**Background**

Builders of robot axes and packing machines need a 750 W AC servo motor with a holding brake and a built-in angle sensor. It drives vertical axes, which must not drop when power fails. The maker is a motor manufacturer with press, casting, machining, moulding, winding and electronics lines, and the usual suppliers of semi-finished metal, forgings, powder parts, springs, magnets, bearings, seals and coatings. It plans 20,000 motors a year.

**Goals**

- 2.39 N m continuously at 3000 rpm, 8.5 N m at peak, 6000 rpm at most, and even running at low speed.
- With power off, hold 2.5 N m with no more than 1.5 degrees of lost motion. Release on 24 V, also when the supply is 10% low.
- Report the shaft's angle within one turn to 17 bits, from power-up and without a battery, on a 5 V supply and an RS-485 pair.

**Constraints**

- The existing amplifier runs from 200 V three-phase and gives 4.6 A continuously and 15.5 A at peak.
- Machine face: 80 mm square, 70 h7 pilot 3 mm high, four M6 socket screws on a 90 mm circle, put in from the motor's side.
- Shaft: plain, 16 h6, standing 40 mm out with 35 mm usable, and an M5 thread in its end.
- Shaft loads while running: 340 N across, 12 mm from the end, and 200 N pushing inward. Bearings last 15,000 hours at 3000 rpm.
- At most 160 mm behind the mounting face, 65 mm from the axis to the outside of any cable outlet, and 4 kg.
- Separate power, brake and sensor leads leave one side toward the shaft end, without crossing.
- IP67, except for the shaft passage and the lead ends.
- Continuous duty in air at 40 °C, on a plate of 250 x 250 x 6 mm.

The designer's answer:

**What the ratings ask**

The amplifier fixes the torque constant. The continuous rating needs 2.39 / 4.6 = 0.52 N m/A and the peak needs 8.5 / 15.5 = 0.55, so the peak decides. The length limit decides the layout, because motor, brake and encoder share 160 mm.

**Short end turns, loose teeth**

A distributed winding would need about 20 mm of end turns at each end of the core. That is some 22 mm more in all than tooth coils with their connections, and takes the motor to about 165 mm. I therefore wind one coil on each of twelve teeth and use ten poles.

A one-piece core must be wound by a needle, which needs a lane about 3 mm wide. The slots are 7 to 12 mm wide, so a third of the room is lost and about 28 turns fit. Separate teeth, wound in the open and then slid together on tongues and grooves, have room for 41 turns and take 36 of 0.8 mm wire. Each tooth is a stack of 94 sheets of M400-50A, 0.5 mm thick. They are stamped, because a year needs 22.6 million.

Four coils in series give 144 turns a phase. With about 0.92 T in the gap, a 48 mm bore and a 47 mm core, the flux linkage is 144 x 0.925 x 0.92 x 0.048 x 0.047 / 5 = 0.0553 Wb. The torque constant is 1.5 x 5 x 0.0553 x 1.41, or about 0.59 N m/A. Phase resistance is 144 x 0.13 m x 0.0172 / 0.503 = 0.64 ohm.

**A rotor that runs evenly**

Twelve teeth and ten poles cog 60 times a turn, every 6 degrees. Two rows of magnets set 3 degrees apart oppose each other's cogging and cost under 1% of torque. One rotor sheet serves both rows: its magnet seats are centred 1.5 degrees off its key tab, and the second half of the stack lies turned over.

At 6000 rpm a 5.7 g magnet pulls outward with 0.0057 x 0.0218 x 628² = 49 N. The glue carries that at 0.17 MPa, and a glass-fibre wrap backs it. The free gap over the wrap is 0.4 mm.

**Bearings and shaft**

The front bearing is a sealed 6004. It starts 1.5 mm ahead of the mounting face, which shortens the overhang. The rear one is a sealed 6202, 76 mm behind it. The 340 N load puts 340 x 108.8 / 76 = 487 N on the front bearing and 147 N on the rear. With 200 N of thrust the front bearing's equivalent load is 0.56 x 487 + 1.8 x 200 = 633 N. On a 9.4 kN rating that gives about 18,000 hours at 3000 rpm.

A collar and a circlip hold the front inner ring, and a retainer with three M3 screws clamps the outer one. The rear ring slides against a wave washer, since the aluminium body grows more than the shaft. The shaft is C45. At its 16 mm end, bending reaches 340 x 23.3 / 402 = 20 MPa. Even tripled at the shoulder's corner, that is far below the 250 MPa or so that C45 bears in rotating bending.

**The brake behind the rear bearing**

Between core and rear bearing, the brake would stretch the bearing span from 76 to about 111 mm and make the shaft about three times softer in bending. Behind the bearing, it goes in as a closed unit after the motor is together.

Six springs press a steel armature against a lining disc and a fixed plate. Each spring is shortened by 5.75 mm at 6.1 N/mm, which gives 35 N. Two faces at a mean radius of 23.6 mm and a friction of 0.28 hold 2 x 0.28 x 211 x 0.0236 = 2.8 N m. One face would need 380 N of spring force for 2.5 N m. The coil pulls an estimated 420 N when new and 235 N once wear has doubled the 0.15 mm gap, so a one-face brake would soon fail to release.

The disc floats on a splined hub. Its 0.14 mm of play at 11.25 mm radius and the armature's 0.15 mm at 29.5 mm add up to 1.0 degree.

The hub and spacers are sintered, the plates blanked and ground, the disc hot pressed from bakelite and the yoke turned from S235.

**Reading the angle beside a brake coil**

A magnetic sensor on the encoder's board would sit about 17 mm behind the brake's coil, in its stray field. I choose an optical glass disc with tracks of 512, 511 and 496 lines. Their phase differences give the position within a turn, and 256 steps in each of 512 lines give 17 bits. A dust seal and a steel shield plate stand between brake and encoder.

**A body in three lengths**

The frame is a 6063-T6 extrusion. As a casting it would need at least 0.6 degrees of draft, or 0.8 mm over its 74 mm, where the outside wall at the stator is only 2.0 mm at its thinnest. That wall lies in the corner recesses, which clear the heads of the M6 mounting screws. Between the stator and the holes of the long clamping screws, 1.25 mm remains.

Flange and brake housing carry bosses, ribs and bearing seats, so they are die cast in A380 and turned where they locate. The encoder cap is moulded in PBT-GF30. The frame is shrunk on the stator with 0.1 mm of interference; 0.03 mm remains at 100 °C. Four M4 x 120 screws clamp housing, frame and flange. Their heads lie in notches under the cap.

The rear bearing's boss stands inside the ring board that joins the coils, so the two share length.

**Three leads on one side**

The outlets stand 12 mm below the axis for power, on it for the brake and 14.5 mm above it for the encoder, so each lead passes the next outlet. O-rings close the joints and the outlets' feet, and squeezed rubber bushes close the leads. Power cores run between two coils to the ring board, and earth goes to a screw in the frame under the outlet. The brake's plug passes through the housing wall to a socket in the yoke.

**Assembly and service**

1. Wind the teeth, close the ring, solder the ring board and shrink on the frame.
2. Clamp the front bearing in the flange, press in the rotor and fit the circlip.
3. Guide the wound frame over the rotor, add the housing and tighten the long screws.
4. Screw in the brake from behind, then shield, encoder and cap. Plug in the brake from the side and close its outlet.

With the cap off, the encoder can be reached without opening the motor. The brake comes out after it, once its outlet is off and its plug is pulled.

**Check against the brief**

- Continuous torque, in 40 °C air on the given plate: to be tested. It takes 4.1 A of the 4.6 A, but the winding is estimated to reach 116 to 131 °C. Its wire and slot liners are class F, for 155 °C. The coil separators are cut from the liners' 0.2 mm laminate, because plain PET film is good for only about 130 °C.
- Peak torque: to be tested. Saturation leaves an estimated 8.6 N m, a thin margin; if it falls short, the core must be longer.
- 6000 rpm: to be tested. The motor generates 0.59 / 3 x 628 x 1.73 = 214 V between lines, above the 200 V supply, so the amplifier must weaken the field. Whether the existing one can must be asked of the buyer; fewer turns would cost peak torque.
- Even running: to be tested.
- Holding: to be tested. At a friction of 0.28 it comes to 2.8 N m new and 2.7 N m at a 0.3 mm gap, a margin that weak springs could use up. A vertical axis could then drop, so each spring is checked before assembly to press with 32 to 36 N at 15.3 mm, its length at the worn gap. Six at 32 N hold 2 x 0.28 x 6 x 32 x 0.0236 = 2.54 N m, provided that the friction, still to be measured, is no lower; six at 36 N press with 216 N, against the coil's estimated 235 N.
- Lost motion: met, 1.0 degree of the 1.5 allowed.
- Release on 21.6 V: to be tested, hot and worn, since 9% over the strongest springs is too little to trust an estimate. If the pull is too low, the coil needs thicker wire.
- Angle: 17 bits of resolution, without a battery, on 5 V and RS-485; to be tested. The disc may run 0.015 mm off centre, an error of 0.06 degrees or about 22 steps. The buyer must be asked whether 17 bits means accuracy too; each encoder would then need calibrating. The encoder may reach 100 °C, and its connector is rated for 105 °C, so its temperature must be measured at full load.
- Machine face and shaft end: met. 80 mm square, 70 mm pilot 3 mm high, four 6.6 mm holes on 90 mm; 16 mm shaft, 40 mm out, 35 mm usable, M5 thread.
- Bearing life: met for fatigue, 18,000 hours against 15,000; grease life to be worked out for the bearings' temperature, then tested.
- Length: met, 143 mm of 160. Outlets: met, 55.8 mm of 65.
- Mass: met, about 3.5 kg of 4.
- Leads: met. The brake lead passes 12 - 8 - 2.5 = 1.5 mm beside the power outlet's body and 1.1 mm over the head of its screw, and the encoder lead has more room.
- IP67: to be tested. The stator's dowel passes through the frame wall, closed only by its press fit and the label, so it must go in with sealant. Beside the long screws' heads, the housing's wall round the cap's seal is under 1 mm thick. At the shaft, only the bearing's own seals keep dirt out.

design.py (build123d, millimetres) builds the pieces and their assembly, and ends with product, the parts list, where each made piece names the folder of its shop programs. Its other words: bodies: what moves as one, the first standing still; joins: how the copies of a body hold; joints: a tree, each at 0 in the pose drawn; after: joints that move first; flexible: thin and springy; stops: copies that meet at the end of a range; springs: their two ends; cables: drawn only; order: each copy with the way it comes from, and how far; show: about six seconds of the product at work; stands: false if it is held, hung or bolted down; mounted: what a wall, door or bench holds; in_place: wound, tied or threaded where it sits; carries: the load of its use; yearly: how many are made in a year; spec: the ratings, loads, sizes and flows of such a product; drives: what moves each axis; tools: tool points with their payload. Part 1 of 3:

FILE: design.py
"""750 W AC servo motor with holding brake and absolute encoder, on an 80 mm flange.

The motor's own frame has its origin in the middle of the mounting face. z runs back along the shaft,
y points to the label, and the cable outlets stand on -x. A size named ..._FRONT, ..._REAR or ..._AT is a z.
"""
import math
from functools import cache

from build123d import *
from build123d.topology import topo_explore_connected_faces


# Body
SIDE = 80
LUG_WIDTH, LUG_R, RECESS_R = 52.6, 4, 5.5
FRAME_FRONT, FRAME_REAR, HOUSING_REAR, CAP_PLATE_REAR, CAP_REAR = 8.6, 82.5, 126.3, 133.3, 143
SCREW_PCD, BODY_SCREW_ANGLE, CAP_SCREW_ANGLE = 82, 59, 121  # two pinwheels of four M4
LABEL_LENGTH, LABEL_WIDTH, LABEL_T, LABEL_R, LABEL_AT = 32.5, 20.5, 0.2, 1.5, 46

# Shop sizes
STOCK, LEAD_IN = 0.5, 0.4  # on machined faces of castings; chamfer of seats
SLIP, PRESS = 0.04, 0.02  # on a diameter: the play of a spigot, and a light press fit
CAST_DRAFT, CORE_DRAFT, MOULD_DRAFT = 1.5, 3, 1
CLEARANCE = {2: 2.4, 3: 3.4, 4: 4.5}
TAP_DRILL = {2: 1.6, 3: 2.5, 4: 3.3, 5: 4.2}
PITCH = {2: 0.4, 3: 0.5, 4: 0.7, 5: 0.8}
TAPPING_D, TAPPING_LENGTH, TAPPING_PILOT, TAPPING_ROOM = 2.2, 8, 1.75, 0.7  # thread-forming screws in plastic
CORD, GROOVE_WIDTH, GROOVE_DEPTH, GROOVE_FROM_JOINT = 1, 1.4, 0.75, 1.3  # O-rings on the frame's two spigots
FRAME_LEAD, SPIGOT_LEAD = (0.35, 0.9), (0.3, 0.4)  # across and along; each spigot bears over 3 or more between them

# Flange: 70 h7 pilot and four M6 on a 90 circle, the usual face of an 80 mm servo motor
FLANGE_T, FLANGE_DIAGONAL, FLANGE_CORNER_R = 8, 108, 2
PILOT_D, PILOT_H = 70, 3
MOUNT_PCD, MOUNT_HOLE = 90, 6.6
SHAFT_PASSAGE, FLANGE_FLOOR, FLANGE_BOSS_D = 30, 0.5, 49  # the passage admits the circlip and the tube that backs the inner ring
SPIGOT_BORE, FLANGE_SPIGOT_REAR = 71.6, 14.8
FLANGE_GROOVE_AT = FRAME_FRONT + GROOVE_FROM_JOINT
RIB_T, FLANGE_RIB_REAR, FLANGE_RIB_FILLET = 2.4, 7.5, 0.8

# Bearings, sealed and greased for life: 6004 clamped in the flange and on the shaft, 6202 floating in the housing
FRONT_BEARING, FRONT_BEARING_AT = (20, 27, 27.6, 42, 12), -1.5  # bore, inner ring, outer ring, outside, width
REAR_BEARING, REAR_BEARING_AT = (15, 21.4, 22, 35, 11), 75
BALL_D, BEARING_PRESS, BEARING_FLOAT = 6, 0.012, 0.02  # m5 on the shaft; the rear ring slides at the top of H7
CLIP_T, CLIP_GROOVE_D, CLIP_GROOVE_WIDTH = 1.2, 19, 1.3  # DIN 471 for a 20 shaft
RETAINER_AT = FRONT_BEARING_AT + FRONT_BEARING[4]
RETAINER_T, RETAINER_BORE, RETAINER_D, RETAINER_EAR_R = 2.5, 36, 48, 4.2
RETAINER_PCD, RETAINER_ANGLE, RETAINER_THREAD_DEPTH, COUNTERSINK_M3 = 54.5, 90, 6.5, 6.72  # ISO 10642 heads
RETAINER_NIP = 0.2  # by which the boss stops short of the outer ring's face; ISO 492 lets the ring be 0.12 narrow
FLANGE_BOSS_REAR = RETAINER_AT - RETAINER_NIP
WASHER_AT = REAR_BEARING_AT + REAR_BEARING[4]
WASHER_D, WASHER_BORE, WASHER_T, WASHER_ROOM, WASHER_PRELOAD = 34.5, 28, 0.5, 1.2, 0.3

# Stator: twelve loose teeth, each lined with film and wound on its own, then closed into a ring.
# A coil has 36 turns of 0.8 wire, 0.88 over its enamel, in a room that holds 41; four in series to a phase, in star; 0.64 ohm a phase.
# The wire keeps 2.5 from earthed metal through air, along any surface or round any barrier; bare solder keeps 3.
TEETH, SHEET, SHEETS = 12, 0.5, 94
CORE_FRONT = 23.5
CORE_LENGTH = SHEET * SHEETS
CORE_MIDDLE, CORE_REAR = CORE_FRONT + CORE_LENGTH / 2, CORE_FRONT + CORE_LENGTH
STATOR_D, STATOR_BORE, STATOR_SHRINK = 75, 48, 0.1  # the frame still grips with 0.03 at 100 C
WAIST_D, WAIST_REAR, PAD_REACH, PAD_R = 73.8, 75, 35.4, 3  # the bore as extruded, and its pad behind one outlet screw
TOOTH_WIDTH, SHOE_BACK, YOKE_INSIDE, SLOT_OPENING, SLOT_CORNER_R = 6.2, 25, 33.4, 3, 0.3
TONGUE_D, TONGUE_PCD, PEG_D, PEG_LENGTH, PEG_U, PEG_PLAY = 1.6, 72.1, 1.5, 2, 34, 0.1
DOWEL_D, DOWEL_LENGTH, DOWEL_AT = 3, 4, 33  # under the label; the core's groove slides along it into the hot frame
BACK_GROOVE, BACK_GROOVE_DEPTH = 3.2, 1.6  # the winder holds the tooth by it
SLOT_ANGLE = 198  # the slot that lies under the power outlet
FILM, FILM_PLAY, LINER_FLAP, LINER_OVERHANG = 0.2, 0.02, 3, 2.3
LINER_LENGTH = CORE_LENGTH + 2 * LINER_OVERHANG
BRIDGE_T, BRIDGE_R, BRIDGE_WALL, CHEEK_DRAFT = 3, 0.8, 1.2, 0.5
INNER_CHEEK, OUTER_CHEEK, OUTER_CHEEK_BACK = (1, 6, 6), (1, 6.8, 7.9), 35  # thickness, half width, height
SEPARATOR_WIDTH, SEPARATOR_INSIDE = 7.5, 26.3
TURNS, WIRE_D, COIL_PLAY, END_TURNS = 36, 0.8, 0.08, ((2.7, 4.5), (4.4, 7.5))  # height and corner radius at the shoe and at the yoke
COIL_END_U, COIL_END_V, COIL_END_PROUD = 31.4, 2.6, 0.8  # the coil's ends: along and across the tooth, and over the ring board
BOARD_T = 1.6
RING_AT = CORE_REAR + OUTER_CHEEK[2]
RING_D, RING_BORE, RING_NOTCH, RING_NOTCH_ROOT, COIL_HOLE = 68, 44, 7, 28, 1.05
PHASE_PAD_R, PHASE_HOLE, PHASE_ANGLES = 24.6, 1.4, {"U": -22, "V": 24, "W": -36}  # from the notch

# Rotor: ten poles in two rows, half a cogging period apart; it overhangs the stator at both ends; 1.7 kg cm2
POLES, ROW_OFFSET, ROTOR_SHEETS = 10, 3, 100
ROTOR_LENGTH = SHEET * ROTOR_SHEETS
ROTOR_FRONT, ROTOR_REAR = CORE_MIDDLE - ROTOR_LENGTH / 2, CORE_MIDDLE + ROTOR_LENGTH / 2
ROTOR_D, ROTOR_BORE, ROTOR_PRESS, NIB_WIDTH, NIB_H, GLUE_LINE = 40.8, 22, 0.02, 1, 1, 0.04
KNURL_PITCH, KNURL_DEPTH = 0.5, 0.1  # DIN 82 RAA on the core's seat: its crests rise as far as it is pressed in, and bite into the punched bores
TAB_WIDTH, TAB_H, TAB_ROOM = 3, 0.8, 0.1  # keys each sheet to the shaft; the second row lies turned over, which offsets its poles
MAGNET_T, MAGNET_EDGE, WRAP_T = 3, 1.2, 0.2
PUTTY_R, PUTTY_D, PUTTY_H = 16.5, 6, 1.5

# Shaft: plain 16 h6 end with an M5 hole
SHAFT_D, SHAFT_OUT, SHAFT_USABLE, SHOULDER_D = 16, 40, 35, 19.8
SHAFT_THREAD_DEPTH, TAIL_THREAD_DEPTH = 12, 7
COLLAR_D, NECK_D, SEAL_D, TAIL_D, TAIL_FRONT, TAIL_REAR = 25, 20, 10, 8, 122.5, 129
CORE_LEAD, SEAL_LEAD = (0.3, 1.1), (0.9, 2.5)  # across and along: 15 degrees for the rotor core, 20 for the seal's lip (DIN 3760)
RELIEF_WIDTH, RELIEF_DEPTH = 1.5, 0.3  # grinding reliefs
KEY_WIDTH, KEY_LENGTH, KEYSEAT_DEPTH, KEYWAY_DEPTH = 4, 8, 2.5, 1.8  # DIN 6885

# Brake housing
HOUSING_DRAFT, NOTCH_DEPTH, NOTCH_R = 0.6, 4.5, 4
HOUSING_SPIGOT_AT, WEB_FRONT, WEB_REAR = 76.8, 85, 88
HOUSING_GROOVE_AT = FRAME_REAR - GROOVE_FROM_JOINT - GROOVE_WIDTH
HOUSING_BOSS_D, HOUSING_BOSS_AT, HOUSING_BOSS_REAR, HOUSING_LIP_D, HOUSING_RIB_REAR, HOUSING_RIB_FILLET = 40, 74.5, 89.8, 28, 89.8, 0.5
BRAKE_ROOM_D, BRAKE_BORE, POST_PCD, POST_D, POST_THREAD_DEPTH, CAP_THREAD_DEPTH = 68.4, 70, 62, 6.4, 7, 10
CORED_D, CORED_DEPTH, POST_CORE_D, POST_CORE_DEPTH, LEAD_DEPTH = 5.2, 29, 4, 5, 9.5  # cored holes in lugs and posts

# Brake: six springs of 35 N on two bare steel faces of 23.7 mean radius hold 2.8 N m at a friction of 0.28, and 4 at the lining's 0.4.
# Hot and on 21.6 V the coil gives 340 ampere-turns. They pull 420 N over the new gap, and 235 N when wear has opened it to 0.3.
# Each spring is checked to press with 32 to 36 N at 15.3 long, as it stands at the worn gap.
FIXED_PLATE_AT, FIXED_PLATE_T, LINING_T, ARMATURE_T, AIR_GAP = 90.5, 3, 3, 4, 0.15
LINING_AT = FIXED_PLATE_AT + FIXED_PLATE_T
ARMATURE_AT = LINING_AT + LINING_T
YOKE_AT = ARMATURE_AT + ARMATURE_T + AIR_GAP
PLATE_D, FIXED_PLATE_BORE, ARMATURE_BORE, POST_NOTCH = 66.5, 34, 14, 8.6
LINING_D, LINING_BAND_BORE, LINING_RELIEF = 51.6, 43, 0.3  # only its outer band rubs; the spacers keep it within 0.5 of the axis
LINING_BOSS_D, LINING_BOSS_H = 30, 2
BRAKE_PCD, SPRING_ANGLE, POST_ANGLE, SPACER_ANGLE = 59, 15, 45, 105
SPACER_D, SPACER_BORE, SPACER_PLAY = 6.4, 3.2, 0.15
SPACER_LENGTH = YOKE_AT - LINING_AT
YOKE_LENGTH, YOKE_BORE, YOKE_PLAY, COIL_GROOVE, COIL_GROOVE_DEPTH = 20.5, 13, 0.08, (32, 51), 16.5
YOKE_REAR = YOKE_AT + YOKE_LENGTH
HEAD_BORE, HEAD_DEPTH, YOKE_THREAD_DEPTHS = 6, 6.5, (8, 6.5)
SPRING_D, SPRING_WIRE, SPRING_COILS, SPRING_FREE, SPRING_POCKET, SPRING_POCKET_DEPTH = 5.4, 0.9, 12, 20.9, 5.8, 15
BOBBIN_WALL, BOBBIN_RIM, BOBBIN_LENGTH, BOBBIN_PLAY, POTTING_T = 1, 0.85, 15.9, 0.2, 0.5
HUB_AT, HUB_LENGTH, HUB_BORE, HUB_SEAT_REAR = 86.5, 9.5, 12, 97
SPLINES, SPLINE_MODULE, SPLINE_PLAY, SPLINE_LEAD = 18, 1.25, 0.07, 1  # 30 degree flanks; with the spacers' play, 1 degree of lost motion
SPLINE_ROOT_R, PUNCH_LAND = (SPLINES - 1) * SPLINE_MODULE / 2, 0.15
SEAL_OUTSIDE, SEAL_WIDTH, SEAL_ROOM = 22, 7, 0.3  # DIN 3760
SHIELD_T, SHIELD_D, SHIELD_BORE = 1, 66, 22.4
BRAKE_SOCKET_SIZE, BRAKE_PLUG_SIZE, BRAKE_SOCKET_R, BRAKE_PLUG_PITCH = (6, 5.4, 4.2), (10, 4.2, 3), 31.6, 2
BRAKE_PLUG_HOLE, LEAD_SLOT = 6, 5.5  # the plug passes through the housing's wall to the socket in the yoke's rim

# Encoder
BASE_AT = YOKE_REAR + SHIELD_T
BASE_T, BASE_BORE, BASE_WALL, FOOT_WIDTH, ENCODER_D = 2, 18, 1.6, 7.2, 50
BASE_PILOT_H, BASE_PLAY, LIMITER_D, LIMITER_PRESS = 1.2, 0.1, 4.4, 0.05  # piloted in the seal's seat; the screws clamp metal sleeves
SEAL_AT = YOKE_REAR - BASE_PILOT_H - SEAL_ROOM - SEAL_WIDTH
BOARD_AT, BOARD_BORE, BOARD_PCD, BOARD_POST_D, BOARD_HOLE = 133.2, 9, 43, 5, 2.4
BOARD_PEG_D, BOARD_PEG_HOLE, BOARD_PEG_PCD, BOARD_PEG_POST_D = 1.9, 2, 44.6, 3.2  # two pegs put the detector on the track
TRACK_R, LAMP_AT, LAMP_WELL_D = 14.5, 125.5, 8
LAMP_D, LAMP_H, LAMP_RIM_D, LAMP_RIM_T = 4.7, 4.4, 5.4, 0.4  # TO-46
LAMP_LEG_D, LAMP_LEG_R, LAMP_LEG_PITCH, LAMP_LEG_HOLE = 0.45, 21, 2.54, 0.7
DISC_AT, DISC_D, DISC_BORE, DISC_T, DISC_PLAY = 130.5, 35, 12, 1, 0.2  # room to centre the track, and for elastic glue
DISC_HUB_AT, DISC_HUB_REAR, DISC_FLANGE_D, DISC_FLANGE_T = 123, 132, 20, 1.5
HUB_PIN_D, HUB_PIN_LENGTH, HUB_PIN_AT, HUB_PIN_R, TAIL_SLOT_DEPTH = 2, 4, 126, 3, 1.2  # clocks the disc to the poles
SOCKET_XY, SOCKET_SIZE, PLUG_SIZE, PLUG_DEPTH, PLUG_PITCH = (-2.5, 16), (6.1, 11.25, 2), (5.5, 8.6, 1.4), 3.5, 1.5  # Molex Pico-Lock

# Encoder cap
HOOD_D, HOOD_DRAFT, HOOD_R, CAP_SCREW_AT, SEAT_R, CAP_BOSS_REAR = 66, 3, 1, 132.2, 4.2, 142
CAP_WALL, CAP_RIM_WALL, CAP_LIP_H, CAP_LIP_BORE, CAP_LIP_PLAY = 2, 1.5, 4.7, 66.6, 0.3
CAP_CORD, CAP_GROOVE_WIDTH, CAP_GROOVE_DEPTH, CAP_POCKET_DEPTH = 1.5, 2, 1.15, 3
CAP_LEAD, CAP_COLLAR_H = (0.4, 1.1), 0.6  # the recess's 20 degree mouth, and the collar that pushes the O-ring past it
CAP_GROOVE_AT = HOUSING_REAR - CAP_COLLAR_H - CAP_GROOVE_WIDTH
PAD_T, TUNNEL_WIDTH, PAD_POCKET, PAD_POCKET_PITCH = 7.2, 9, (2.1, 3.8, 5.6), (7, 15.4)  # coring of the outlet's boss
CAP_SIDE = SIDE - 2 * (HOUSING_REAR - FRAME_REAR) * math.tan(math.radians(HOUSING_DRAFT))

# Cable outlets: each a box (length, width, rear radius, top radius) on a foot (length, width)
OUTLET_FOOT_T = 2.5
POWER_OUTLET = dict(box=(14.6, 16, 1.5, 0.8), foot=(17, 25), height=15.8, axis=9.4, neck=1.5, screws=20.6, chamber=12, ring=13)
SIGNAL_OUTLET = dict(box=(10, 11.4, 3.5, 1.8), foot=(10.6, 22), height=14.4, axis=8.3, neck=0.5, screws=16.4, chamber=6, ring=7)
POWER_XYZ = (-SIDE / 2, -12, 72.2)
BRAKE_XYZ = (-39.4, 0, 105.6)
ENCODER_XYZ = (-CAP_SIDE / 2, 14.5, 136.3)
CORES_HOLE, CORES_XYZ, SEAT_CORNER_R = 4.5, (-SIDE / 2, -10.4, 74.4), 3
EARTH_XYZ, LUG_D, LUG_T, LUG_REACH, LUG_H, LOCK_WASHER_T = (-SIDE / 2, -14.6, 70.6), 5.5, 0.8, 4.5, 5, 0.7  # on the frame, under the outlet
FRAME_WALL = 7.5  # more than the frame is thick under the outlet
OUTLET_CORD, OUTLET_GROOVE_DEPTH, OUTLET_THREAD_DEPTH, OUTLET_DRILL_DEPTH = 1, 0.8, 3.1, 3.8
GLAND_THREAD, GLAND_PITCH, GLAND_LENGTH, GLAND_BORE, GLAND_RELIEF = 10, 0.75, 6.5, 6.5, (8.9, 1.5)
GROMMET_WALL, GROMMET_COLLAR, GROMMET_LENGTH, GROMMET_PRESS = 0.35, 0.6, 5.4, 0.08
NUT_D, NUT_RIBBED, NUT_LENGTH, NUT_NOSE_D, NUT_FLATS, NUT_RIBS, NUT_GAP = 12.4, 7.5, 11, 11.6, 11, 24, 0.2
NUT_BORE, NUT_WALL, NUT_THREAD_DEPTH, NUT_HOLE = 9.25, 1.3, 7, 7.8
BUSH_D, BUSH_NOSE_D, BUSH_PROUD, BUSH_SQUEEZE, BUSH_GRIP = 9, 7.7, 0.5, 0.8, 0.3

POWER_LEAD_D, SIGNAL_LEAD_D, POWER_CORE_D, BRAKE_CORE_D, ENCODER_CORE_D = 6, 5, 1.5, 1.2, 0.9
POWER_LEAD = [(-49, -34, 27), (-47, -14, 23), (-43, 7, 17), (-35, 27, 12), (-24, 44, 13), (-17, 62, 15), (-13, 83, 9), (-19, 108, 4), (-33, 126, 4),
              (-49, 123, 4), (-61, 105, 4), (-65, 83, 4), (-59, 63, 4), (-41, 54, 7), (-17, 56, 11), (-2, 77, 11), (4, 101, 7), (0, 123, 7),
              (-17, 141, 8), (-45, 152, 8), (-75, 150, 8), (-94, 132, 11), (-94, 103, 14), (-82, 79, 16), (-61, 64, 15), (-37, 61, 7), (-12, 64, 4),
              (9, 75, 4), (19, 96, 4), (19, 121, 4), (8, 146, 4), (-12, 162, 4), (-40, 168, 4)]
BRAKE_LEAD = [(-48, -70, 40), (-48, -46, 38), (-48, -21, 33), (-46, 2, 25), (-38, 25, 19), (-28, 48, 16), (-20, 72, 10), (-19, 98, 9), (-28, 121, 9),
              (-51, 132, 8), (-69, 120, 3), (-79, 99, 3), (-78, 74, 3), (-70, 48, 6), (-57, 30, 16), (-40, 27, 25), (-25, 35, 23), (-14, 51, 20),
              (-9, 71, 18), (-9, 89, 16), (-15, 109, 16), (-32, 124, 18), (-55, 132, 18), (-79, 124, 12), (-94, 107, 8), (-96, 85, 7), (-86, 66, 8),
              (-63, 49, 8), (-40, 45, 7), (-15, 54, 6), (4, 74, 9), (10, 99, 8), (7, 123, 8), (-9, 146, 8), (-30, 158, 3), (-54, 161, 3)]
ENCODER_LEAD = [(-48, -106, 54), (-50, -90, 54), (-52, -71, 51), (-52, -45, 46), (-51, -21, 39), (-49, 2, 30), (-44, 25, 19), (-32, 51, 20), (-24, 73, 18),
                (-23, 97, 14), (-34, 117, 11), (-54, 125, 10), (-74, 121, 8), (-89, 106, 5), (-91, 84, 4), (-79, 66, 7), (-60, 54, 7), (-36, 50, 3),
                (-12, 64, 7), (8, 84, 3), (15, 104, 3), (10, 128, 3), (-11, 143, 3), (-38, 142, 3), (-59, 124, 3), (-72, 104, 3), (-72, 77, 3),
                (-62, 52, 3), (-45, 34, 3), (-27, 31, 6), (-10, 44, 9), (-1, 65, 15), (-2, 89, 16), (-12, 113, 13), (-32, 130, 13), (-53, 131, 13),
                (-72, 117, 13), (-83, 96, 9), (-83, 74, 10), (-68, 58, 13), (-44, 56, 13), (-25, 64, 15), (-16, 79, 21), (-22, 93, 23)]
LOOSE_END, WRAP_D = 32, 5.6

MOTOR = Location((0, 0, SIDE / 2), (90, 0, 0))
FORWARD = Rot(180, 0, 0)  # turns a piece's +z toward the shaft end
FROM_BELOW = (Align.CENTER, Align.CENTER, Align.MIN)


def tan(degrees):
    return math.tan(math.radians(degrees))


def polar(radius, angle):
    return radius * math.cos(math.radians(angle)), radius * math.sin(math.radians(angle))


def turned(point, angle):
    return tuple(Vector(point).rotate(Axis.Z, angle))[:2]


def circle_of(diameter, count, start):
    return [polar(diameter / 2, start + 360 * k / count) for k in range(count)]


def at_depth(points, z):
    return [(x, y, z) for x, y in points]


BODY_SCREWS = circle_of(SCREW_PCD, 4, BODY_SCREW_ANGLE)
CAP_SCREWS = circle_of(SCREW_PCD, 4, CAP_SCREW_ANGLE)
MOUNT_HOLES = circle_of(MOUNT_PCD, 4, 45)
RETAINER_SCREWS = circle_of(RETAINER_PCD, 3, RETAINER_ANGLE)
SPRINGS = circle_of(BRAKE_PCD, 6, SPRING_ANGLE)
POSTS = circle_of(POST_PCD, 3, POST_ANGLE)
SPACERS = circle_of(BRAKE_PCD, 3, SPACER_ANGLE)
BOARD_SCREWS = circle_of(BOARD_PCD, 3, POST_ANGLE)
BOARD_PEGS = circle_of(BOARD_PEG_PCD, 3, SPACER_ANGLE)[1:]
TOOTH_ANGLES = [(k + 0.5) * 360 / TEETH for k in range(TEETH)]  # from the slot under the power outlet
DOWEL_ANGLE = SLOT_ANGLE + TOOTH_ANGLES[0] - 120
DOWEL_PLANE = Plane((*polar(SIDE / 2 - DOWEL_LENGTH, DOWEL_ANGLE), DOWEL_AT), z_dir=(*polar(1, DOWEL_ANGLE), 0))
HUB_PIN_PLANE = Plane((HUB_PIN_R, 0, HUB_PIN_AT), z_dir=(1, 0, 0))
COIL_ENDS = [turned((COIL_END_U, v), a) for a in TOOTH_ANGLES for v in (-COIL_END_V, COIL_END_V)]
PHASE_PADS = {phase: polar(PHASE_PAD_R, angle) for phase, angle in PHASE_ANGLES.items()}
LAMP_LEGS = [(LAMP_LEG_R, side * LAMP_LEG_PITCH / 2) for side in (1, -1)]


def outlet_screws(outlet, xyz):
    return [(xyz[0], xyz[1] + side * outlet["screws"] / 2, xyz[2]) for side in (-1, 1)]


# ---------------------------------------------------------------- sketches

def outline(points, plane=Plane.XY):
    """A closed outline; a point's third number, if any, rounds that corner."""
    with BuildSketch(plane) as sketch:
        with BuildLine():
            Polyline(*(point[:2] for point in points), close=True)
        make_face()
        for x, y, radius in (point for point in points if len(point) == 3):
            fillet(sketch.vertices().sort_by_distance((x, y, 0))[0], radius)
    return sketch.sketch


def half_section(points):
    """A section of (r, z) points, to be revolved about z."""
    return outline(points, Plane.XZ)


def ring_section(bore, outside, front, rear):
    return half_section([(bore / 2, front), (outside / 2, front), (outside / 2, rear), (bore / 2, rear)])


def circles(points, diameter, z=0):
    with BuildSketch(Plane.XY.offset(z)) as sketch:
        with Locations(*points):
            Circle(diameter / 2)
    return sketch.sketch


def body_outline(z=0, side=SIDE):
    """Four flats, and four recesses that clear the heads of the mounting screws."""
    inset = (SIDE - side) / 2
    with BuildSketch(Plane.XY.offset(z)) as sketch:
        Rectangle(side, LUG_WIDTH - 2 * inset)
        Rectangle(LUG_WIDTH - 2 * inset, side)
        corners = sketch.vertices().group_by(SortBy.DISTANCE)
        fillet(corners[0], RECESS_R + inset)
        fillet(sketch.vertices().group_by(SortBy.DISTANCE)[-1], LUG_R - inset)
    return sketch.sketch


def corner_notches(first_screw, radius, z):
    """Room round four screw heads, open toward the lug's flat and toward the recess."""
    x, y = first_screw
    with BuildSketch(Plane.XY.offset(z)) as sketch:
        with PolarLocations(0, 4):
            with Locations((x + math.copysign(radius, x), y + radius)):
                RectangleRounded(4 * radius, 4 * radius, radius)
    return sketch.sketch


def ribs(inner, outer, count, start, z):
    with BuildSketch(Plane.XY.offset(z)) as sketch:
        with PolarLocations((inner + outer) / 2, count, start):
            Rectangle(outer - inner, RIB_T)
    return sketch.sketch


def roots(part, floor):
    """The inside corners of ribs, posts and bosses between a casting's hub and its wall, from its floor up."""
    between = [edge for edge in part.edges() if 20 < math.hypot((edge @ 0.5).X, (edge @ 0.5).Y) < 36.5 and (edge @ 0.5).Z > floor - 0.1]
    return [edge for edge in between if len(topo_explore_connected_faces(edge)) == 2 and edge.is_interior]


def tapped_hole(size, depth):
    """A blind thread along +z, with its tap drill three pitches deeper."""
    core, drilled = TAP_DRILL[size] / 2, depth + 3 * PITCH[size]
    with BuildPart() as hole:
        revolve(half_section([(0, 0), (size / 2, 0), (size / 2, depth), (core, depth), (core, drilled), (0, drilled + core * tan(20))]), Axis.Z)
    return hole.part


def outlet_screw_hole():
    """Blind, with a flat floor, so that no water passes the outlet's O-ring by it."""
    with BuildPart() as hole:
        Cylinder(1, OUTLET_THREAD_DEPTH, align=FROM_BELOW)
        Cylinder(TAP_DRILL[2] / 2, OUTLET_DRILL_DEPTH, align=FROM_BELOW)
    return hole.part


def spline_outline(play=0):
    radius, half = SPLINES * SPLINE_MODULE / 2, math.pi * SPLINE_MODULE / 4 + play
    tip, root = SPLINE_MODULE / 2 + play, play - SPLINE_MODULE / 2
    tooth = [(radius + h, side * (half - h * tan(30))) for h, side in ((root, -1), (tip, -1), (tip, 1), (root, 1))]
    return outline([turned(p, 360 * k / SPLINES) for k in range(SPLINES) for p in tooth])


# ---------------------------------------------------------------- flange, frame, housing, cap

def flange_front_path():
    """The turned pilot and mounting face, from the axis outward."""
    pilot = PILOT_D / 2
    return [(0, -PILOT_H), (pilot - LEAD_IN, -PILOT_H), (pilot, LEAD_IN - PILOT_H), (pilot, 0), (FLANGE_DIAGONAL / 2 + 1, 0)]


def flange_spigot_path():
    spigot, (across, along) = (STATOR_D - SLIP) / 2, SPIGOT_LEAD
    return [(spigot - across, FLANGE_SPIGOT_REAR), (spigot, FLANGE_SPIGOT_REAR - along), (spigot, FRAME_FRONT), (FLANGE_DIAGONAL / 2 + 1, FRAME_FRONT)]


def flange_seat_path():
    seat = FRONT_BEARING[3] / 2
    return [(seat + LEAD_IN, FLANGE_BOSS_REAR), (seat, FLANGE_BOSS_REAR - LEAD_IN), (seat, FRONT_BEARING_AT), (SHAFT_PASSAGE / 2, FRONT_BEARING_AT),
            (SHAFT_PASSAGE / 2, -PILOT_H - 1)]


@cache
def flange_casting():
    front = -PILOT_H - STOCK
    boss, boss_rear, spigot_rear = FLANGE_BOSS_D / 2, FLANGE_BOSS_REAR + STOCK, FLANGE_SPIGOT_REAR + STOCK
    seat, room = FRONT_BEARING[3] / 2 - STOCK / 2, SPIGOT_BORE / 2
    with BuildPart() as casting:
        with BuildSketch(Plane.XY.offset(FLANGE_T)):
            Rectangle(SIDE, SIDE)
            Circle(FLANGE_DIAGONAL / 2, mode=Mode.INTERSECT)
            fillet(vertices(), FLANGE_CORNER_R)
        extrude(amount=-FLANGE_T - STOCK, taper=CAST_DRAFT)
        extrude(body_outline(FLANGE_T), FRAME_FRONT + STOCK - FLANGE_T)  # the frame's land
        extrude(circles([(0, 0)], PILOT_D + 2.5 * STOCK), front, taper=CAST_DRAFT)
        extrude(circles([(0, 0)], STATOR_D + 2.5 * STOCK, FLANGE_T), spigot_rear - FLANGE_T, taper=CAST_DRAFT)
        revolve(half_section([(0, FLANGE_FLOOR), (room - 0.7, FLANGE_FLOOR, 3.5), (room, spigot_rear), (0, spigot_rear)]),
                Axis.Z, mode=Mode.SUBTRACT)
        revolve(half_section([(0, 0), (boss + 1.5, 0), (boss + 0.5, FLANGE_FLOOR + 1), (boss, boss_rear), (0, boss_rear)]), Axis.Z)
        extrude(circles(RETAINER_SCREWS, 9.4), boss_rear, taper=CORE_DRAFT)
        extrude(ribs(boss - 1, room + 1, 6, RETAINER_ANGLE + 30, 0), FLANGE_RIB_REAR, taper=CORE_DRAFT)
        revolve(half_section([(0, FRONT_BEARING_AT + STOCK), (seat - 0.6, FRONT_BEARING_AT + STOCK, 1), (seat, boss_rear), (0, boss_rear)]), Axis.Z, mode=Mode.SUBTRACT)
        extrude(circles(MOUNT_HOLES, MOUNT_HOLE - 0.3, FLANGE_T), -FLANGE_T - STOCK, taper=CORE_DRAFT, mode=Mode.SUBTRACT)
        fillet(roots(casting.part, FLANGE_FLOOR), FLANGE_RIB_FILLET)
    return casting.part


def make_flange():
    outside, beyond = FLANGE_DIAGONAL / 2 + 1, FLANGE_SPIGOT_REAR + 2
    with BuildPart() as flange:
        add(flange_casting())
        revolve(half_section([*flange_front_path(), (outside, -PILOT_H - 2), (0, -PILOT_H - 2)]), Axis.Z, mode=Mode.SUBTRACT)
        revolve(half_section([(0, FLANGE_SPIGOT_REAR), *flange_spigot_path(), (outside, beyond), (0, beyond)]), Axis.Z, mode=Mode.SUBTRACT)
        revolve(half_section([(0, beyond), (SPIGOT_BORE / 2 - 2, beyond), (SPIGOT_BORE / 2 - 2, FLANGE_BOSS_REAR), *flange_seat_path(), (0, -PILOT_H - 1)]),
                Axis.Z, mode=Mode.SUBTRACT)
        revolve(ring_section(STATOR_D - 2 * GROOVE_DEPTH, SIDE, FLANGE_GROOVE_AT, FLANGE_GROOVE_AT + GROOVE_WIDTH), Axis.Z, mode=Mode.SUBTRACT)
        extrude(circles(MOUNT_HOLES, MOUNT_HOLE), FRAME_FRONT, mode=Mode.SUBTRACT)
        extrude(circles(BODY_SCREWS, 4), FRAME_FRONT, mode=Mode.SUBTRACT)
        with Locations(*[Pos(p) * FORWARD for p in at_depth(RETAINER_SCREWS, FLANGE_BOSS_REAR)]):
            add(tapped_hole(3, RETAINER_THREAD_DEPTH), mode=Mode.SUBTRACT)
    return flange.part


def frame_front_path():
    """The seat of the flange's spigot and of the stator, down to its shoulder."""
    seat, (across, along) = STATOR_D / 2, FRAME_LEAD
    return [(seat + across, FRAME_FRONT), (seat, FRAME_FRONT + along), (seat, CORE_REAR), (PAD_REACH - 0.3, CORE_REAR)]


def frame_rear_path():
    """The seat of the housing's spigot."""
    seat, (across, along) = STATOR_D / 2, FRAME_LEAD
    return [(seat + across, FRAME_REAR), (seat, FRAME_REAR - along), (seat, WAIST_REAR), (PAD_REACH - 0.3, WAIST_REAR)]


def frame_section():
    """The extrusion. The pad in its bore gives an outlet screw its wall, and lies behind a tooth's cheek."""
    pad = Vector(polar(PAD_REACH + PAD_R, SLOT_ANGLE - TOOTH_ANGLES[0]))
    with BuildPart() as mandrel:
        Cylinder(WAIST_D / 2, 1, align=FROM_BELOW)
        extrude(circles([pad], 2 * PAD_R), 1, mode=Mode.SUBTRACT)
        fillet(mandrel.edges().filter_by(Axis.Z).sort_by_distance(pad)[:2], 1)
    with BuildSketch() as section:
        add(body_outline())
        add(mandrel.faces().sort_by(Axis.Z)[0], mode=Mode.SUBTRACT)
        add(circles(BODY_SCREWS, CLEARANCE[4]), mode=Mode.SUBTRACT)
    return section.sketch


def make_frame():
    with BuildPart() as frame:
        extrude(Pos(0, 0, FRAME_FRONT) * frame_section(), FRAME_REAR - FRAME_FRONT)
        for path in (frame_front_path(), frame_rear_path()):
            revolve(half_section([(0, path[0][1]), *path, (0, path[-1][1])]), Axis.Z, mode=Mode.SUBTRACT)
        for xyz, d in ((CORES_XYZ, CORES_HOLE), (EARTH_XYZ, 3)):
            with Locations(Location(xyz, (0, 90, 0))):
                Cylinder(d / 2, FRAME_WALL, align=FROM_BELOW, mode=Mode.SUBTRACT)
        with Locations(*[Location(p, (0, 90, 0)) for p in outlet_screws(POWER_OUTLET, POWER_XYZ)]):
            add(outlet_screw_hole(), mode=Mode.SUBTRACT)
        with Locations(DOWEL_PLANE):
            Cylinder((DOWEL_D - PRESS) / 2, DOWEL_LENGTH + 1, align=FROM_BELOW, mode=Mode.SUBTRACT)
    return frame.part


def housing_spigot_path():
    spigot, (across, along) = (STATOR_D - SLIP) / 2, SPIGOT_LEAD
    return [(spigot - across, HOUSING_SPIGOT_AT), (spigot, HOUSING_SPIGOT_AT + along), (spigot, FRAME_REAR), (SIDE * 0.6, FRAME_REAR)]


def housing_seat_path():
    seat, floor = (REAR_BEARING[3] + BEARING_FLOAT) / 2, WASHER_AT + WASHER_ROOM
    return [(seat + LEAD_IN, HOUSING_BOSS_AT), (seat, HOUSING_BOSS_AT + LEAD_IN), (seat, floor), (HOUSING_LIP_D / 2, floor), (HOUSING_LIP_D / 2, HOUSING_BOSS_REAR + 1)]


def housing_bore_path():
    """The cap's O-ring recess, the brake's seat, and the tops of its three posts."""
    bore, recess, (across, along) = BRAKE_BORE / 2, (BRAKE_BORE - CAP_LIP_PLAY) / 2 + CAP_GROOVE_DEPTH, CAP_LEAD
    return [(recess + across, HOUSING_REAR), (recess, HOUSING_REAR - along), (recess, CAP_GROOVE_AT), (bore + 0.3, CAP_GROOVE_AT), (bore, CAP_GROOVE_AT - 0.3),
            (bore, YOKE_AT), ((POST_PCD - POST_D) / 2 - 1, YOKE_AT)]


@cache
def housing_casting():
    parting, front, boss_front, rear = FRAME_REAR - STOCK, HOUSING_SPIGOT_AT - STOCK, HOUSING_BOSS_AT - STOCK, HOUSING_REAR + STOCK
    boss, room, seat, floor = HOUSING_BOSS_D / 2, BRAKE_ROOM_D / 2, REAR_BEARING[3] / 2 - STOCK / 2, WASHER_AT + WASHER_ROOM - STOCK
    with BuildPart() as casting:
        extrude(body_outline(parting), rear - parting, taper=HOUSING_DRAFT)
        extrude(corner_notches(BODY_SCREWS[0], NOTCH_R, HOUSING_REAR - NOTCH_DEPTH), NOTCH_DEPTH + 1, taper=-CAST_DRAFT, mode=Mode.SUBTRACT)
        extrude(circles([(0, 0)], STATOR_D + 2 * STOCK, parting), front - parting, taper=CAST_DRAFT)
        revolve(half_section([(0, front), (SPIGOT_BORE / 2, front), (SPIGOT_BORE / 2 - 0.45, WEB_FRONT, 1.2), (0, WEB_FRONT)]), Axis.Z, mode=Mode.SUBTRACT)
        revolve(half_section([(0, boss_front), (boss, boss_front), (boss + 0.45, WEB_FRONT, 1.2), (boss + 4, WEB_FRONT), (boss + 4, WEB_REAR), (0, WEB_REAR)]), Axis.Z)
        revolve(half_section([(0, rear), (0, HOUSING_BOSS_REAR), (boss, HOUSING_BOSS_REAR), (boss + 0.2, WEB_REAR, 0.8),
                              (room - 0.4, WEB_REAR, 1.2), (room + 0.55, rear)]), Axis.Z, mode=Mode.SUBTRACT)
        with BuildSketch(Plane.XY.offset(YOKE_AT + STOCK)):  # the brake's posts: drops whose points run into the wall
            with PolarLocations(POST_PCD / 2, 3, POST_ANGLE):
                Circle(POST_D / 2)
                Polygon((0, 0), polar(POST_D / 2, -60), (POST_D, 0), polar(POST_D / 2, 60), align=None)
        extrude(amount=WEB_REAR - YOKE_AT - 1, taper=-CAST_DRAFT)
        extrude(ribs(boss - 1, room + 1, 6, SPRING_ANGLE, WEB_REAR - 1), HOUSING_RIB_REAR - WEB_REAR + 1, taper=CORE_DRAFT)
        revolve(half_section([(0, boss_front), (seat, boss_front), (seat - 0.6, floor, 1), (0, floor)]), Axis.Z, mode=Mode.SUBTRACT)
        extrude(circles(CAP_SCREWS + BODY_SCREWS, CORED_D, parting), CORED_DEPTH, taper=CAST_DRAFT, mode=Mode.SUBTRACT)
        extrude(circles(POSTS, POST_CORE_D, WEB_FRONT), POST_CORE_DEPTH, taper=CORE_DRAFT, mode=Mode.SUBTRACT)
        for points, d, top in ((CAP_SCREWS, TAP_DRILL[4], rear), (BODY_SCREWS, CLEARANCE[4], HOUSING_REAR - NOTCH_DEPTH)):
            extrude(circles(points, d - 0.2, top), -LEAD_DEPTH, taper=2, mode=Mode.SUBTRACT)  # leads for the drills
        fillet(roots(casting.part, WEB_REAR), HOUSING_RIB_FILLET)
    return casting.part


def make_housing():
    outside, between, before, beyond = SIDE * 0.6, HOUSING_BOSS_D / 2 + 4, HOUSING_BOSS_AT - 2, HOUSING_REAR + 2
    with BuildPart() as housing:
        add(housing_casting())
        revolve(half_section([(0, HOUSING_BOSS_AT), (between, HOUSING_BOSS_AT), (between, HOUSING_SPIGOT_AT), *housing_spigot_path(), (outside, before), (0, before)]),
                Axis.Z, mode=Mode.SUBTRACT)
        revolve(ring_section(STATOR_D - 2 * GROOVE_DEPTH, SIDE, HOUSING_GROOVE_AT, HOUSING_GROOVE_AT + GROOVE_WIDTH), Axis.Z, mode=Mode.SUBTRACT)
        revolve(half_section([(0, HOUSING_BOSS_AT), *housing_seat_path(), (0, HOUSING_BOSS_REAR + 1)]), Axis.Z, mode=Mode.SUBTRACT)
        revolve(half_section([(0, beyond), (outside, beyond), (outside, HOUSING_REAR), *housing_bore_path(), (0, YOKE_AT)]), Axis.Z, mode=Mode.SUBTRACT)
        extrude(circles(BODY_SCREWS, CLEARANCE[4]), HOUSING_REAR, mode=Mode.SUBTRACT)
        with Locations(*[Pos(p) * FORWARD for p in at_depth(CAP_SCREWS, HOUSING_REAR)]):
            add(tapped_hole(4, CAP_THREAD_DEPTH), mode=Mode.SUBTRACT)
        with Locations(*[Pos(p) * FORWARD for p in at_depth(POSTS, YOKE_AT)]):
            add(tapped_hole(3, POST_THREAD_DEPTH), mode=Mode.SUBTRACT)
        with BuildSketch(Plane(BRAKE_XYZ, x_dir=(0, 0, 1), z_dir=(-1, 0, 0))):  # the outlet's seat, skimmed out of the draft
            RectangleRounded(SIGNAL_OUTLET["foot"][0] + 1, SIGNAL_OUTLET["foot"][1] + 1, SEAT_CORNER_R)
        extrude(amount=1, mode=Mode.SUBTRACT)
        with Locations(Location(BRAKE_XYZ, (0, 90, 0))):
            Cylinder(BRAKE_PLUG_HOLE / 2, 7, align=FROM_BELOW, mode=Mode.SUBTRACT)
        with Locations(*[Location(p, (0, 90, 0)) for p in outlet_screws(SIGNAL_OUTLET, BRAKE_XYZ)]):
            add(outlet_screw_hole(), mode=Mode.SUBTRACT)
    return housing.part


def cap_room():
    hood, ceiling, mouth = HOOD_D / 2 - CAP_WALL, CAP_PLATE_REAR - CAP_WALL, HOUSING_REAR - CAP_LIP_H
    with BuildPart() as room:
        revolve(half_section([(0, mouth), (CAP_LIP_BORE / 2, mouth), (CAP_LIP_BORE / 2 - 0.2, ceiling, 0.8), (hood, ceiling),
                              (hood - 0.5, CAP_REAR - CAP_WALL, 1), (0, CAP_REAR - CAP_WALL)]), Axis.Z)
    return room.part


def cap_pockets():
    """The coring of the plate outside the O-ring's land, and of the boss on both sides of that land"""
    x, y, _ = ENCODER_XYZ
    land = BRAKE_BORE / 2 + CAP_GROOVE_DEPTH + 0.2
    with BuildPart() as pockets:
        with BuildSketch(Plane.XY.offset(HOUSING_REAR)):
            with Locations((x + PAD_T, y + TUNNEL_WIDTH / 2)):
                Rectangle(HOOD_D / 4, (SIGNAL_OUTLET["foot"][1] - TUNNEL_WIDTH) / 2 - CAP_RIM_WALL, align=Align.MIN)
            add(Circle(land, mode=Mode.PRIVATE) - Circle(CAP_LIP_BORE / 2 - 0.4, mode=Mode.PRIVATE), mode=Mode.SUBTRACT)
        extrude(amount=CAP_BOSS_REAR - CAP_WALL - HOUSING_REAR, taper=MOULD_DRAFT)
        with BuildSketch(Plane.XY.offset(HOUSING_REAR)):
            add(body_outline(0, CAP_SIDE - 2 * CAP_RIM_WALL))
            Circle(land, mode=Mode.SUBTRACT)
            add(circles(CAP_SCREWS, 2 * SEAT_R + 1), mode=Mode.SUBTRACT)
        extrude(amount=CAP_POCKET_DEPTH)
    return pockets.part


def cap_side_holes():
    """The way of the encoder's cores, pilots for the outlet's screws, and the pad's coring."""
    with BuildPart() as holes:
        with Locations(Location(ENCODER_XYZ, (0, 90, 0))):
            Cone(SIGNAL_OUTLET["chamber"] / 2, SIGNAL_OUTLET["chamber"] / 2 - 0.2, 17, align=FROM_BELOW)
        with Locations(*[Location(p, (0, 90, 0)) for p in outlet_screws(SIGNAL_OUTLET, ENCODER_XYZ)]):
            Cylinder(TAPPING_PILOT / 2, TAPPING_LENGTH - OUTLET_FOOT_T + TAPPING_ROOM, align=FROM_BELOW)
        with BuildSketch(Plane(ENCODER_XYZ, x_dir=(0, 0, 1), z_dir=(1, 0, 0))):
            with GridLocations(*PAD_POCKET_PITCH, 2, 2):
                RectangleRounded(*PAD_POCKET[:2], 0.6)
        extrude(amount=PAD_POCKET[2], taper=MOULD_DRAFT)
    return holes.part


def make_cap():
    x, y, _ = ENCODER_XYZ
    half, lean = SIGNAL_OUTLET["foot"][1] / 2, (CAP_BOSS_REAR - HOUSING_REAR) * tan(MOULD_DRAFT)
    boss = [(y - half - lean, HOUSING_REAR), (y + half + lean, HOUSING_REAR), (y + half, CAP_BOSS_REAR, 1), (y - half, CAP_BOSS_REAR, 1)]
    lip = BRAKE_BORE - CAP_LIP_PLAY
    with BuildPart() as cap:
        extrude(circles([(0, 0)], HOOD_D, CAP_PLATE_REAR), CAP_REAR - CAP_PLATE_REAR, taper=HOOD_DRAFT)
        fillet(cap.edges().sort_by(Axis.Z)[-1], HOOD_R)
        extrude(body_outline(HOUSING_REAR, CAP_SIDE), CAP_PLATE_REAR - HOUSING_REAR, taper=MOULD_DRAFT)
        extrude(corner_notches(CAP_SCREWS[0], SEAT_R, CAP_SCREW_AT), CAP_PLATE_REAR - CAP_SCREW_AT, mode=Mode.SUBTRACT)
        extrude(outline(boss, Plane.YZ.offset(x)), -x - HOOD_D / 4, dir=(1, 0, 0))
        extrude(circles([(0, 0)], lip + 2 * CAP_GROOVE_DEPTH - CAP_LIP_PLAY, HOUSING_REAR), -CAP_COLLAR_H)
        extrude(circles([(0, 0)], lip, HOUSING_REAR), CAP_GROOVE_AT - HOUSING_REAR)
        extrude(circles([(0, 0)], lip, CAP_GROOVE_AT), HOUSING_REAR - CAP_LIP_H - CAP_GROOVE_AT, taper=MOULD_DRAFT)
        chamfer(cap.edges().sort_by(Axis.Z)[0], LEAD_IN)
        add([cap_room(), cap_pockets(), cap_side_holes()], mode=Mode.SUBTRACT)
        extrude(circles(CAP_SCREWS, CLEARANCE[4], HOUSING_REAR), CAP_SCREW_AT - HOUSING_REAR, taper=-0.5, mode=Mode.SUBTRACT)
    return cap.part


def make_label():
    with BuildPart() as label:
        with BuildSketch():
            RectangleRounded(LABEL_WIDTH, LABEL_LENGTH, LABEL_R)
        extrude(amount=LABEL_T)
    return label.part


# ---------------------------------------------------------------- stator

def slot_edge(u, gap):
    """How far across the tooth, at u along it, something may reach that keeps this gap from its neighbour."""
    return u * tan(180 / TEETH) - gap / 2 / math.cos(math.pi / TEETH)


def make_stator_lamination():
    """One sheet of one tooth, about +x: shoe, neck, and a twelfth of the yoke, with a tongue that lies in its neighbour's groove."""
    flank, tip, beyond = TOOTH_WIDTH / 2, STATOR_BORE / 2 - 1, STATOR_D / 2 + 1
    side = [(tip, slot_edge(tip, SLOT_OPENING)), (SHOE_BACK, slot_edge(SHOE_BACK, SLOT_OPENING), SLOT_CORNER_R), (SHOE_BACK, flank, SLOT_CORNER_R),
            (YOKE_INSIDE, flank, SLOT_CORNER_R), (YOKE_INSIDE, slot_edge(YOKE_INSIDE, 0)), (beyond, slot_edge(beyond, 0))]
    with BuildPart() as lamination:
        with BuildSketch():
            add(outline([*((u, -v, *r) for u, v, *r in side), *reversed(side)]))
            Circle((STATOR_D + STATOR_SHRINK) / 2, mode=Mode.INTERSECT)
            Circle(STATOR_BORE / 2, mode=Mode.SUBTRACT)
            add(circles([polar(TONGUE_PCD / 2, 180 / TEETH)], TONGUE_D))
            add(circles([polar(TONGUE_PCD / 2, -180 / TEETH)], TONGUE_D), mode=Mode.SUBTRACT)
            add(circles([(PEG_U, 0)], PEG_D + PEG_PLAY), mode=Mode.SUBTRACT)
            with Locations((STATOR_D / 2, 0)):
                RectangleRounded(2 * BACK_GROOVE_DEPTH, BACK_GROOVE, SLOT_CORNER_R, mode=Mode.SUBTRACT)
        extrude(amount=SHEET)
    return lamination.part


def slot_corners(off):
    """Half a slot, standing off the steel and the separator by off: from the shoe's tip along the neck to the yoke's joint."""
    inner, outer, flank, gap = SHOE_BACK + off, YOKE_INSIDE - off, TOOTH_WIDTH / 2 + off, FILM + 2 * off
    return [(inner, slot_edge(inner, gap)), (inner, flank), (outer, flank), (outer, slot_edge(outer, gap))]


def make_slot_liner():
    """One film round a coil's side, longer than the core; its two flaps stand open for winding and then lie on the coil."""
    near, *_, far = map(Vector, slot_corners(FILM_PLAY))
    with BuildPart() as liner:
        with BuildSketch():
            add(outline([(*corner, 2 * FILM) for corner in slot_corners(FILM_PLAY)]))
            add(outline([(*corner, FILM) for corner in slot_corners(FILM_PLAY + FILM)]), mode=Mode.SUBTRACT)
            with Locations((near + far) / 2):
                Rectangle((far - near).length - 2 * LINER_FLAP, 4 * FILM, rotation=180 / TEETH, mode=Mode.SUBTRACT)
        extrude(amount=LINER_LENGTH / 2, both=True)
    return liner.part


def make_insulator():
    """It stands on a tooth's end at z = 0, pegged to it and clocked by the liners: a bridge that carries the end turns, between two cheeks."""
    (inner_t, inner_half, inner_h), (outer_t, outer_half, outer_h) = INNER_CHEEK, OUTER_CHEEK
    neck, middle = YOKE_INSIDE - SHOE_BACK, (SHOE_BACK + YOKE_INSIDE) / 2
    inner = [(SHOE_BACK - inner_t, inner_half), (SHOE_BACK, inner_half)]
    outer = [(YOKE_INSIDE, outer_half), (YOKE_INSIDE + outer_t, outer_half), (OUTER_CHEEK_BACK, PEG_D)]
    with BuildPart() as insulator:
        with Locations((middle, 0, 0)):
            Box(neck + inner_t, TOOTH_WIDTH, BRIDGE_T, align=FROM_BELOW)
        fillet(insulator.edges().filter_by(Axis.X).group_by(Axis.Z)[-1], BRIDGE_R)
        for side, height in ((inner, inner_h), (outer, outer_h)):
            extrude(outline([*((u, -v) for u, v in side), *reversed(side)]), height, taper=CHEEK_DRAFT)
        with BuildSketch():
            with Locations((middle, 0)):
                RectangleRounded(neck - BRIDGE_WALL, TOOTH_WIDTH - 2 * BRIDGE_WALL, 0.6)
        extrude(amount=BRIDGE_T - BRIDGE_WALL, taper=MOULD_DRAFT, mode=Mode.SUBTRACT)
        peg = extrude(circles([(PEG_U, 0)], PEG_D), -PEG_LENGTH)
        chamfer(peg.edges().sort_by(Axis.Z)[0], 0.3)
    return insulator.part


def make_stator_coil():
    """The winding on one tooth, about the core's middle, with its two ends standing up for the ring board."""
    near, (_, flank), _, far = slot_corners(FILM_PLAY + FILM + COIL_PLAY)
    span = CORE_LENGTH / 2 + BRIDGE_T
    with BuildPart() as coil:
        for (u, v), (height, radius) in zip((near, far), END_TURNS):
            with BuildSketch(Plane.YZ.offset(u)):
                RectangleRounded(2 * v, 2 * (span + height), radius)
        loft(ruled=True)
        with BuildSketch(Plane.YZ):
            RectangleRounded(2 * flank, 2 * span, BRIDGE_R + FILM)
        extrude(amount=YOKE_INSIDE, mode=Mode.SUBTRACT)
        extrude(circles([(COIL_END_U, -COIL_END_V), (COIL_END_U, COIL_END_V)], WIRE_D, RING_AT + BOARD_T + COIL_END_PROUD - CORE_MIDDLE), -2 * BOARD_T - COIL_END_PROUD)
    return coil.part

def make_separator():
    with BuildPart() as separator:
        with BuildSketch():
            RectangleRounded(SEPARATOR_WIDTH, LINER_LENGTH, 1)
        extrude(amount=FILM)
    return separator.part


def make_ring_board():
    with BuildPart() as board:
        with BuildSketch():
            Circle(RING_D / 2)
            Circle(RING_BORE / 2, mode=Mode.SUBTRACT)
            with Locations((RING_NOTCH_ROOT + RING_NOTCH, 0)):
                RectangleRounded(2 * RING_NOTCH, RING_NOTCH, 1.5, mode=Mode.SUBTRACT)
            add(circles(COIL_ENDS, COIL_HOLE), mode=Mode.SUBTRACT)
            add(circles(PHASE_PADS.values(), PHASE_HOLE), mode=Mode.SUBTRACT)
        extrude(amount=BOARD_T)
    return board.part


# ---------------------------------------------------------------- rotor

def shaft_steps():
    """Diameter, front and rear of each step, whether it is ground, and its lead-in (across, along)."""
    plain, seat_rear = (LEAD_IN, LEAD_IN), ROTOR_REAR + CORE_LEAD[1]
    return [(SHAFT_D, -SHAFT_OUT, SHAFT_USABLE - SHAFT_OUT, True, plain),
            (SHOULDER_D, SHAFT_USABLE - SHAFT_OUT, FRONT_BEARING_AT, False, plain),
            (FRONT_BEARING[0] + BEARING_PRESS, FRONT_BEARING_AT, RETAINER_AT, True, ((FRONT_BEARING[0] + BEARING_PRESS - SHOULDER_D) / 2, LEAD_IN)),
            (COLLAR_D, RETAINER_AT, ROTOR_FRONT, False, None),
            (ROTOR_BORE + ROTOR_PRESS, ROTOR_FRONT, seat_rear, False, CORE_LEAD),  # knurled; drawn plain, as turned
            (NECK_D, seat_rear, REAR_BEARING_AT, False, plain),
            (REAR_BEARING[0] + BEARING_PRESS, REAR_BEARING_AT, HUB_AT, True, plain),
            (HUB_BORE + PRESS, HUB_AT, HUB_SEAT_REAR, True, plain),
            (SEAL_D, HUB_SEAT_REAR, TAIL_FRONT, True, SEAL_LEAD),
            (TAIL_D - PRESS, TAIL_FRONT, TAIL_REAR, True, plain)]


def shaft_path(grinding_stock=0):
    """The outline from the shaft's end to its tail; each step has its lead-in on the side away from the collar."""
    path = []
    for d, front, rear, ground, lead in shaft_steps():
        stock = grinding_stock * ground
        r = d / 2 + stock
        if not lead:
            path += [(r, front), (r, rear)]
            continue
        tip, run = d / 2 - lead[0], lead[1] * (1 + stock / lead[0])
        path += [(tip, front), (r, front + run), (r, rear)] if front < RETAINER_AT else [(r, front), (r, rear - run), (tip, rear)]
    return [point for point, before in zip(path, [(0, 0), *path]) if math.dist(point, before) > PRESS]


def shaft_reliefs():
    """Diameter and front of the relief at each shoulder that a part is pressed against."""
    seats = [(FRONT_BEARING[0], RETAINER_AT - RELIEF_WIDTH), (REAR_BEARING[0], REAR_BEARING_AT), (HUB_BORE, HUB_AT)]
    return [(d - 2 * RELIEF_DEPTH, front) for d, front in seats]


KEY_AT = HUB_AT + HUB_LENGTH - KEY_LENGTH / 2
CLIP_GROOVE_AT = FRONT_BEARING_AT - CLIP_GROOVE_WIDTH
TAB_SLOT, TAB_SLOT_FLOOR = (ROTOR_LENGTH + 2 * TAB_WIDTH, TAB_WIDTH + SLIP), ROTOR_BORE / 2 - TAB_H - TAB_ROOM  # length and width
TAIL_SLOT = (2 * (TAIL_REAR - HUB_PIN_AT + HUB_PIN_D), HUB_PIN_D + PRESS)  # length and width; half of it lies beyond the tail's end


def make_shaft():
    with BuildPart() as shaft:
        revolve(half_section([(0, -SHAFT_OUT), *shaft_path(), (0, TAIL_REAR)]), Axis.Z)
        for d, front in shaft_reliefs():
            revolve(ring_section(d, d + 2, front, front + RELIEF_WIDTH), Axis.Z, mode=Mode.SUBTRACT)
        revolve(ring_section(CLIP_GROOVE_D, COLLAR_D, CLIP_GROOVE_AT, FRONT_BEARING_AT), Axis.Z, mode=Mode.SUBTRACT)
        with Locations((0, 0, -SHAFT_OUT)):
            add(tapped_hole(5, SHAFT_THREAD_DEPTH), mode=Mode.SUBTRACT)
        with Locations(Pos(0, 0, TAIL_REAR) * FORWARD):
            add(tapped_hole(3, TAIL_THREAD_DEPTH), mode=Mode.SUBTRACT)
        for floor, middle, size in ((TAB_SLOT_FLOOR, CORE_MIDDLE, TAB_SLOT), (HUB_BORE / 2 - KEYSEAT_DEPTH, KEY_AT, (KEY_LENGTH, KEY_WIDTH)),
                                    (TAIL_D / 2 - TAIL_SLOT_DEPTH, TAIL_REAR, TAIL_SLOT)):
            with BuildSketch(Plane((floor, 0, middle), x_dir=(0, 0, 1), z_dir=(1, 0, 0))):
                SlotOverall(*size)
            extrude(amount=KEY_WIDTH, mode=Mode.SUBTRACT)
    return shaft.part


def make_circlip():
    lug = CLIP_GROOVE_D / 2 + 2
    with BuildPart() as clip:
        with BuildSketch():
            add(circles([(-0.5, 0)], CLIP_GROOVE_D + 4.2))
            add(circles([polar(lug - 0.1, -14), polar(lug - 0.1, 14)], 4.2))
            add(circles([polar(lug, -14), polar(lug, 14)], 2), mode=Mode.SUBTRACT)
            Circle(CLIP_GROOVE_D / 2, mode=Mode.SUBTRACT)
            Rectangle(CLIP_GROOVE_D, 2, align=(Align.MIN, Align.CENTER), mode=Mode.SUBTRACT)
        extrude(amount=CLIP_T)
    return clip.part


def make_rotor_lamination():
    with BuildPart() as lamination:
        with BuildSketch():
            Circle(ROTOR_D / 2)
            with PolarLocations(ROTOR_D / 2, POLES, 180 / POLES + ROW_OFFSET / 2):
                Rectangle(2 * NIB_H, NIB_WIDTH)
            Circle(ROTOR_BORE / 2, mode=Mode.SUBTRACT)
            with Locations((ROTOR_BORE / 2, 0)):
                RectangleRounded(2 * TAB_H, TAB_WIDTH, 0.3)
        extrude(amount=SHEET)
    return lamination.part


def make_magnet():
    """Crowned, so that the field round the rotor is nearly a sine."""
    seat = ROTOR_D / 2
    half = 180 / POLES - math.degrees((NIB_WIDTH / 2 + GLUE_LINE) / seat)
    with BuildPart() as magnet:
        with BuildSketch():
            with BuildLine():
                inner = ThreePointArc(polar(seat, -half), (seat, 0), polar(seat, half))
                crown = ThreePointArc(polar(seat + MAGNET_EDGE, -half), (seat + MAGNET_T, 0), polar(seat + MAGNET_EDGE, half))
                Line(inner @ 0, crown @ 0)
                Line(inner @ 1, crown @ 1)
            make_face()
        extrude(amount=ROTOR_LENGTH / 2)
    return magnet.part


def sleeve(bore, outside, length, edge=0):
    with BuildPart() as tube:
        revolve(ring_section(bore, outside, 0, length), Axis.Z)
        if edge:
            chamfer(tube.edges().filter_by(GeomType.CIRCLE), edge)
    return tube.part


def make_magnet_wrap():
    return sleeve(ROTOR_D + 2 * MAGNET_T, ROTOR_D + 2 * (MAGNET_T + WRAP_T), ROTOR_LENGTH)


def make_balance_putty():
    with BuildPart() as putty:
        Cylinder(PUTTY_D / 2, PUTTY_H, align=FROM_BELOW)
        fillet(putty.edges().sort_by(Axis.Z)[-1], 1.2)
    return putty.part


def ball_circle(bearing):
    return (bearing[0] + bearing[3]) / 2 - 0.5


def make_inner_ring(bearing):
    bore, inner, _, _, width = bearing
    with BuildPart() as ring:
        add(sleeve(bore, inner, width, 0.3))
        with Locations((0, 0, width / 2)):
            Torus(ball_circle(bearing) / 2, (BALL_D + PRESS) / 2, mode=Mode.SUBTRACT)
    return ring.part


def make_outer_ring(bearing):
    """With its two seals, and the row of balls as one ring that runs in the inner ring's track"""
    _, _, outer, outside, width = bearing
    with BuildPart() as ring:
        add(sleeve(outer, outside, width, 0.3))
        with Locations((0, 0, width / 2)):
            Torus(ball_circle(bearing) / 2, BALL_D / 2)
    return ring.part
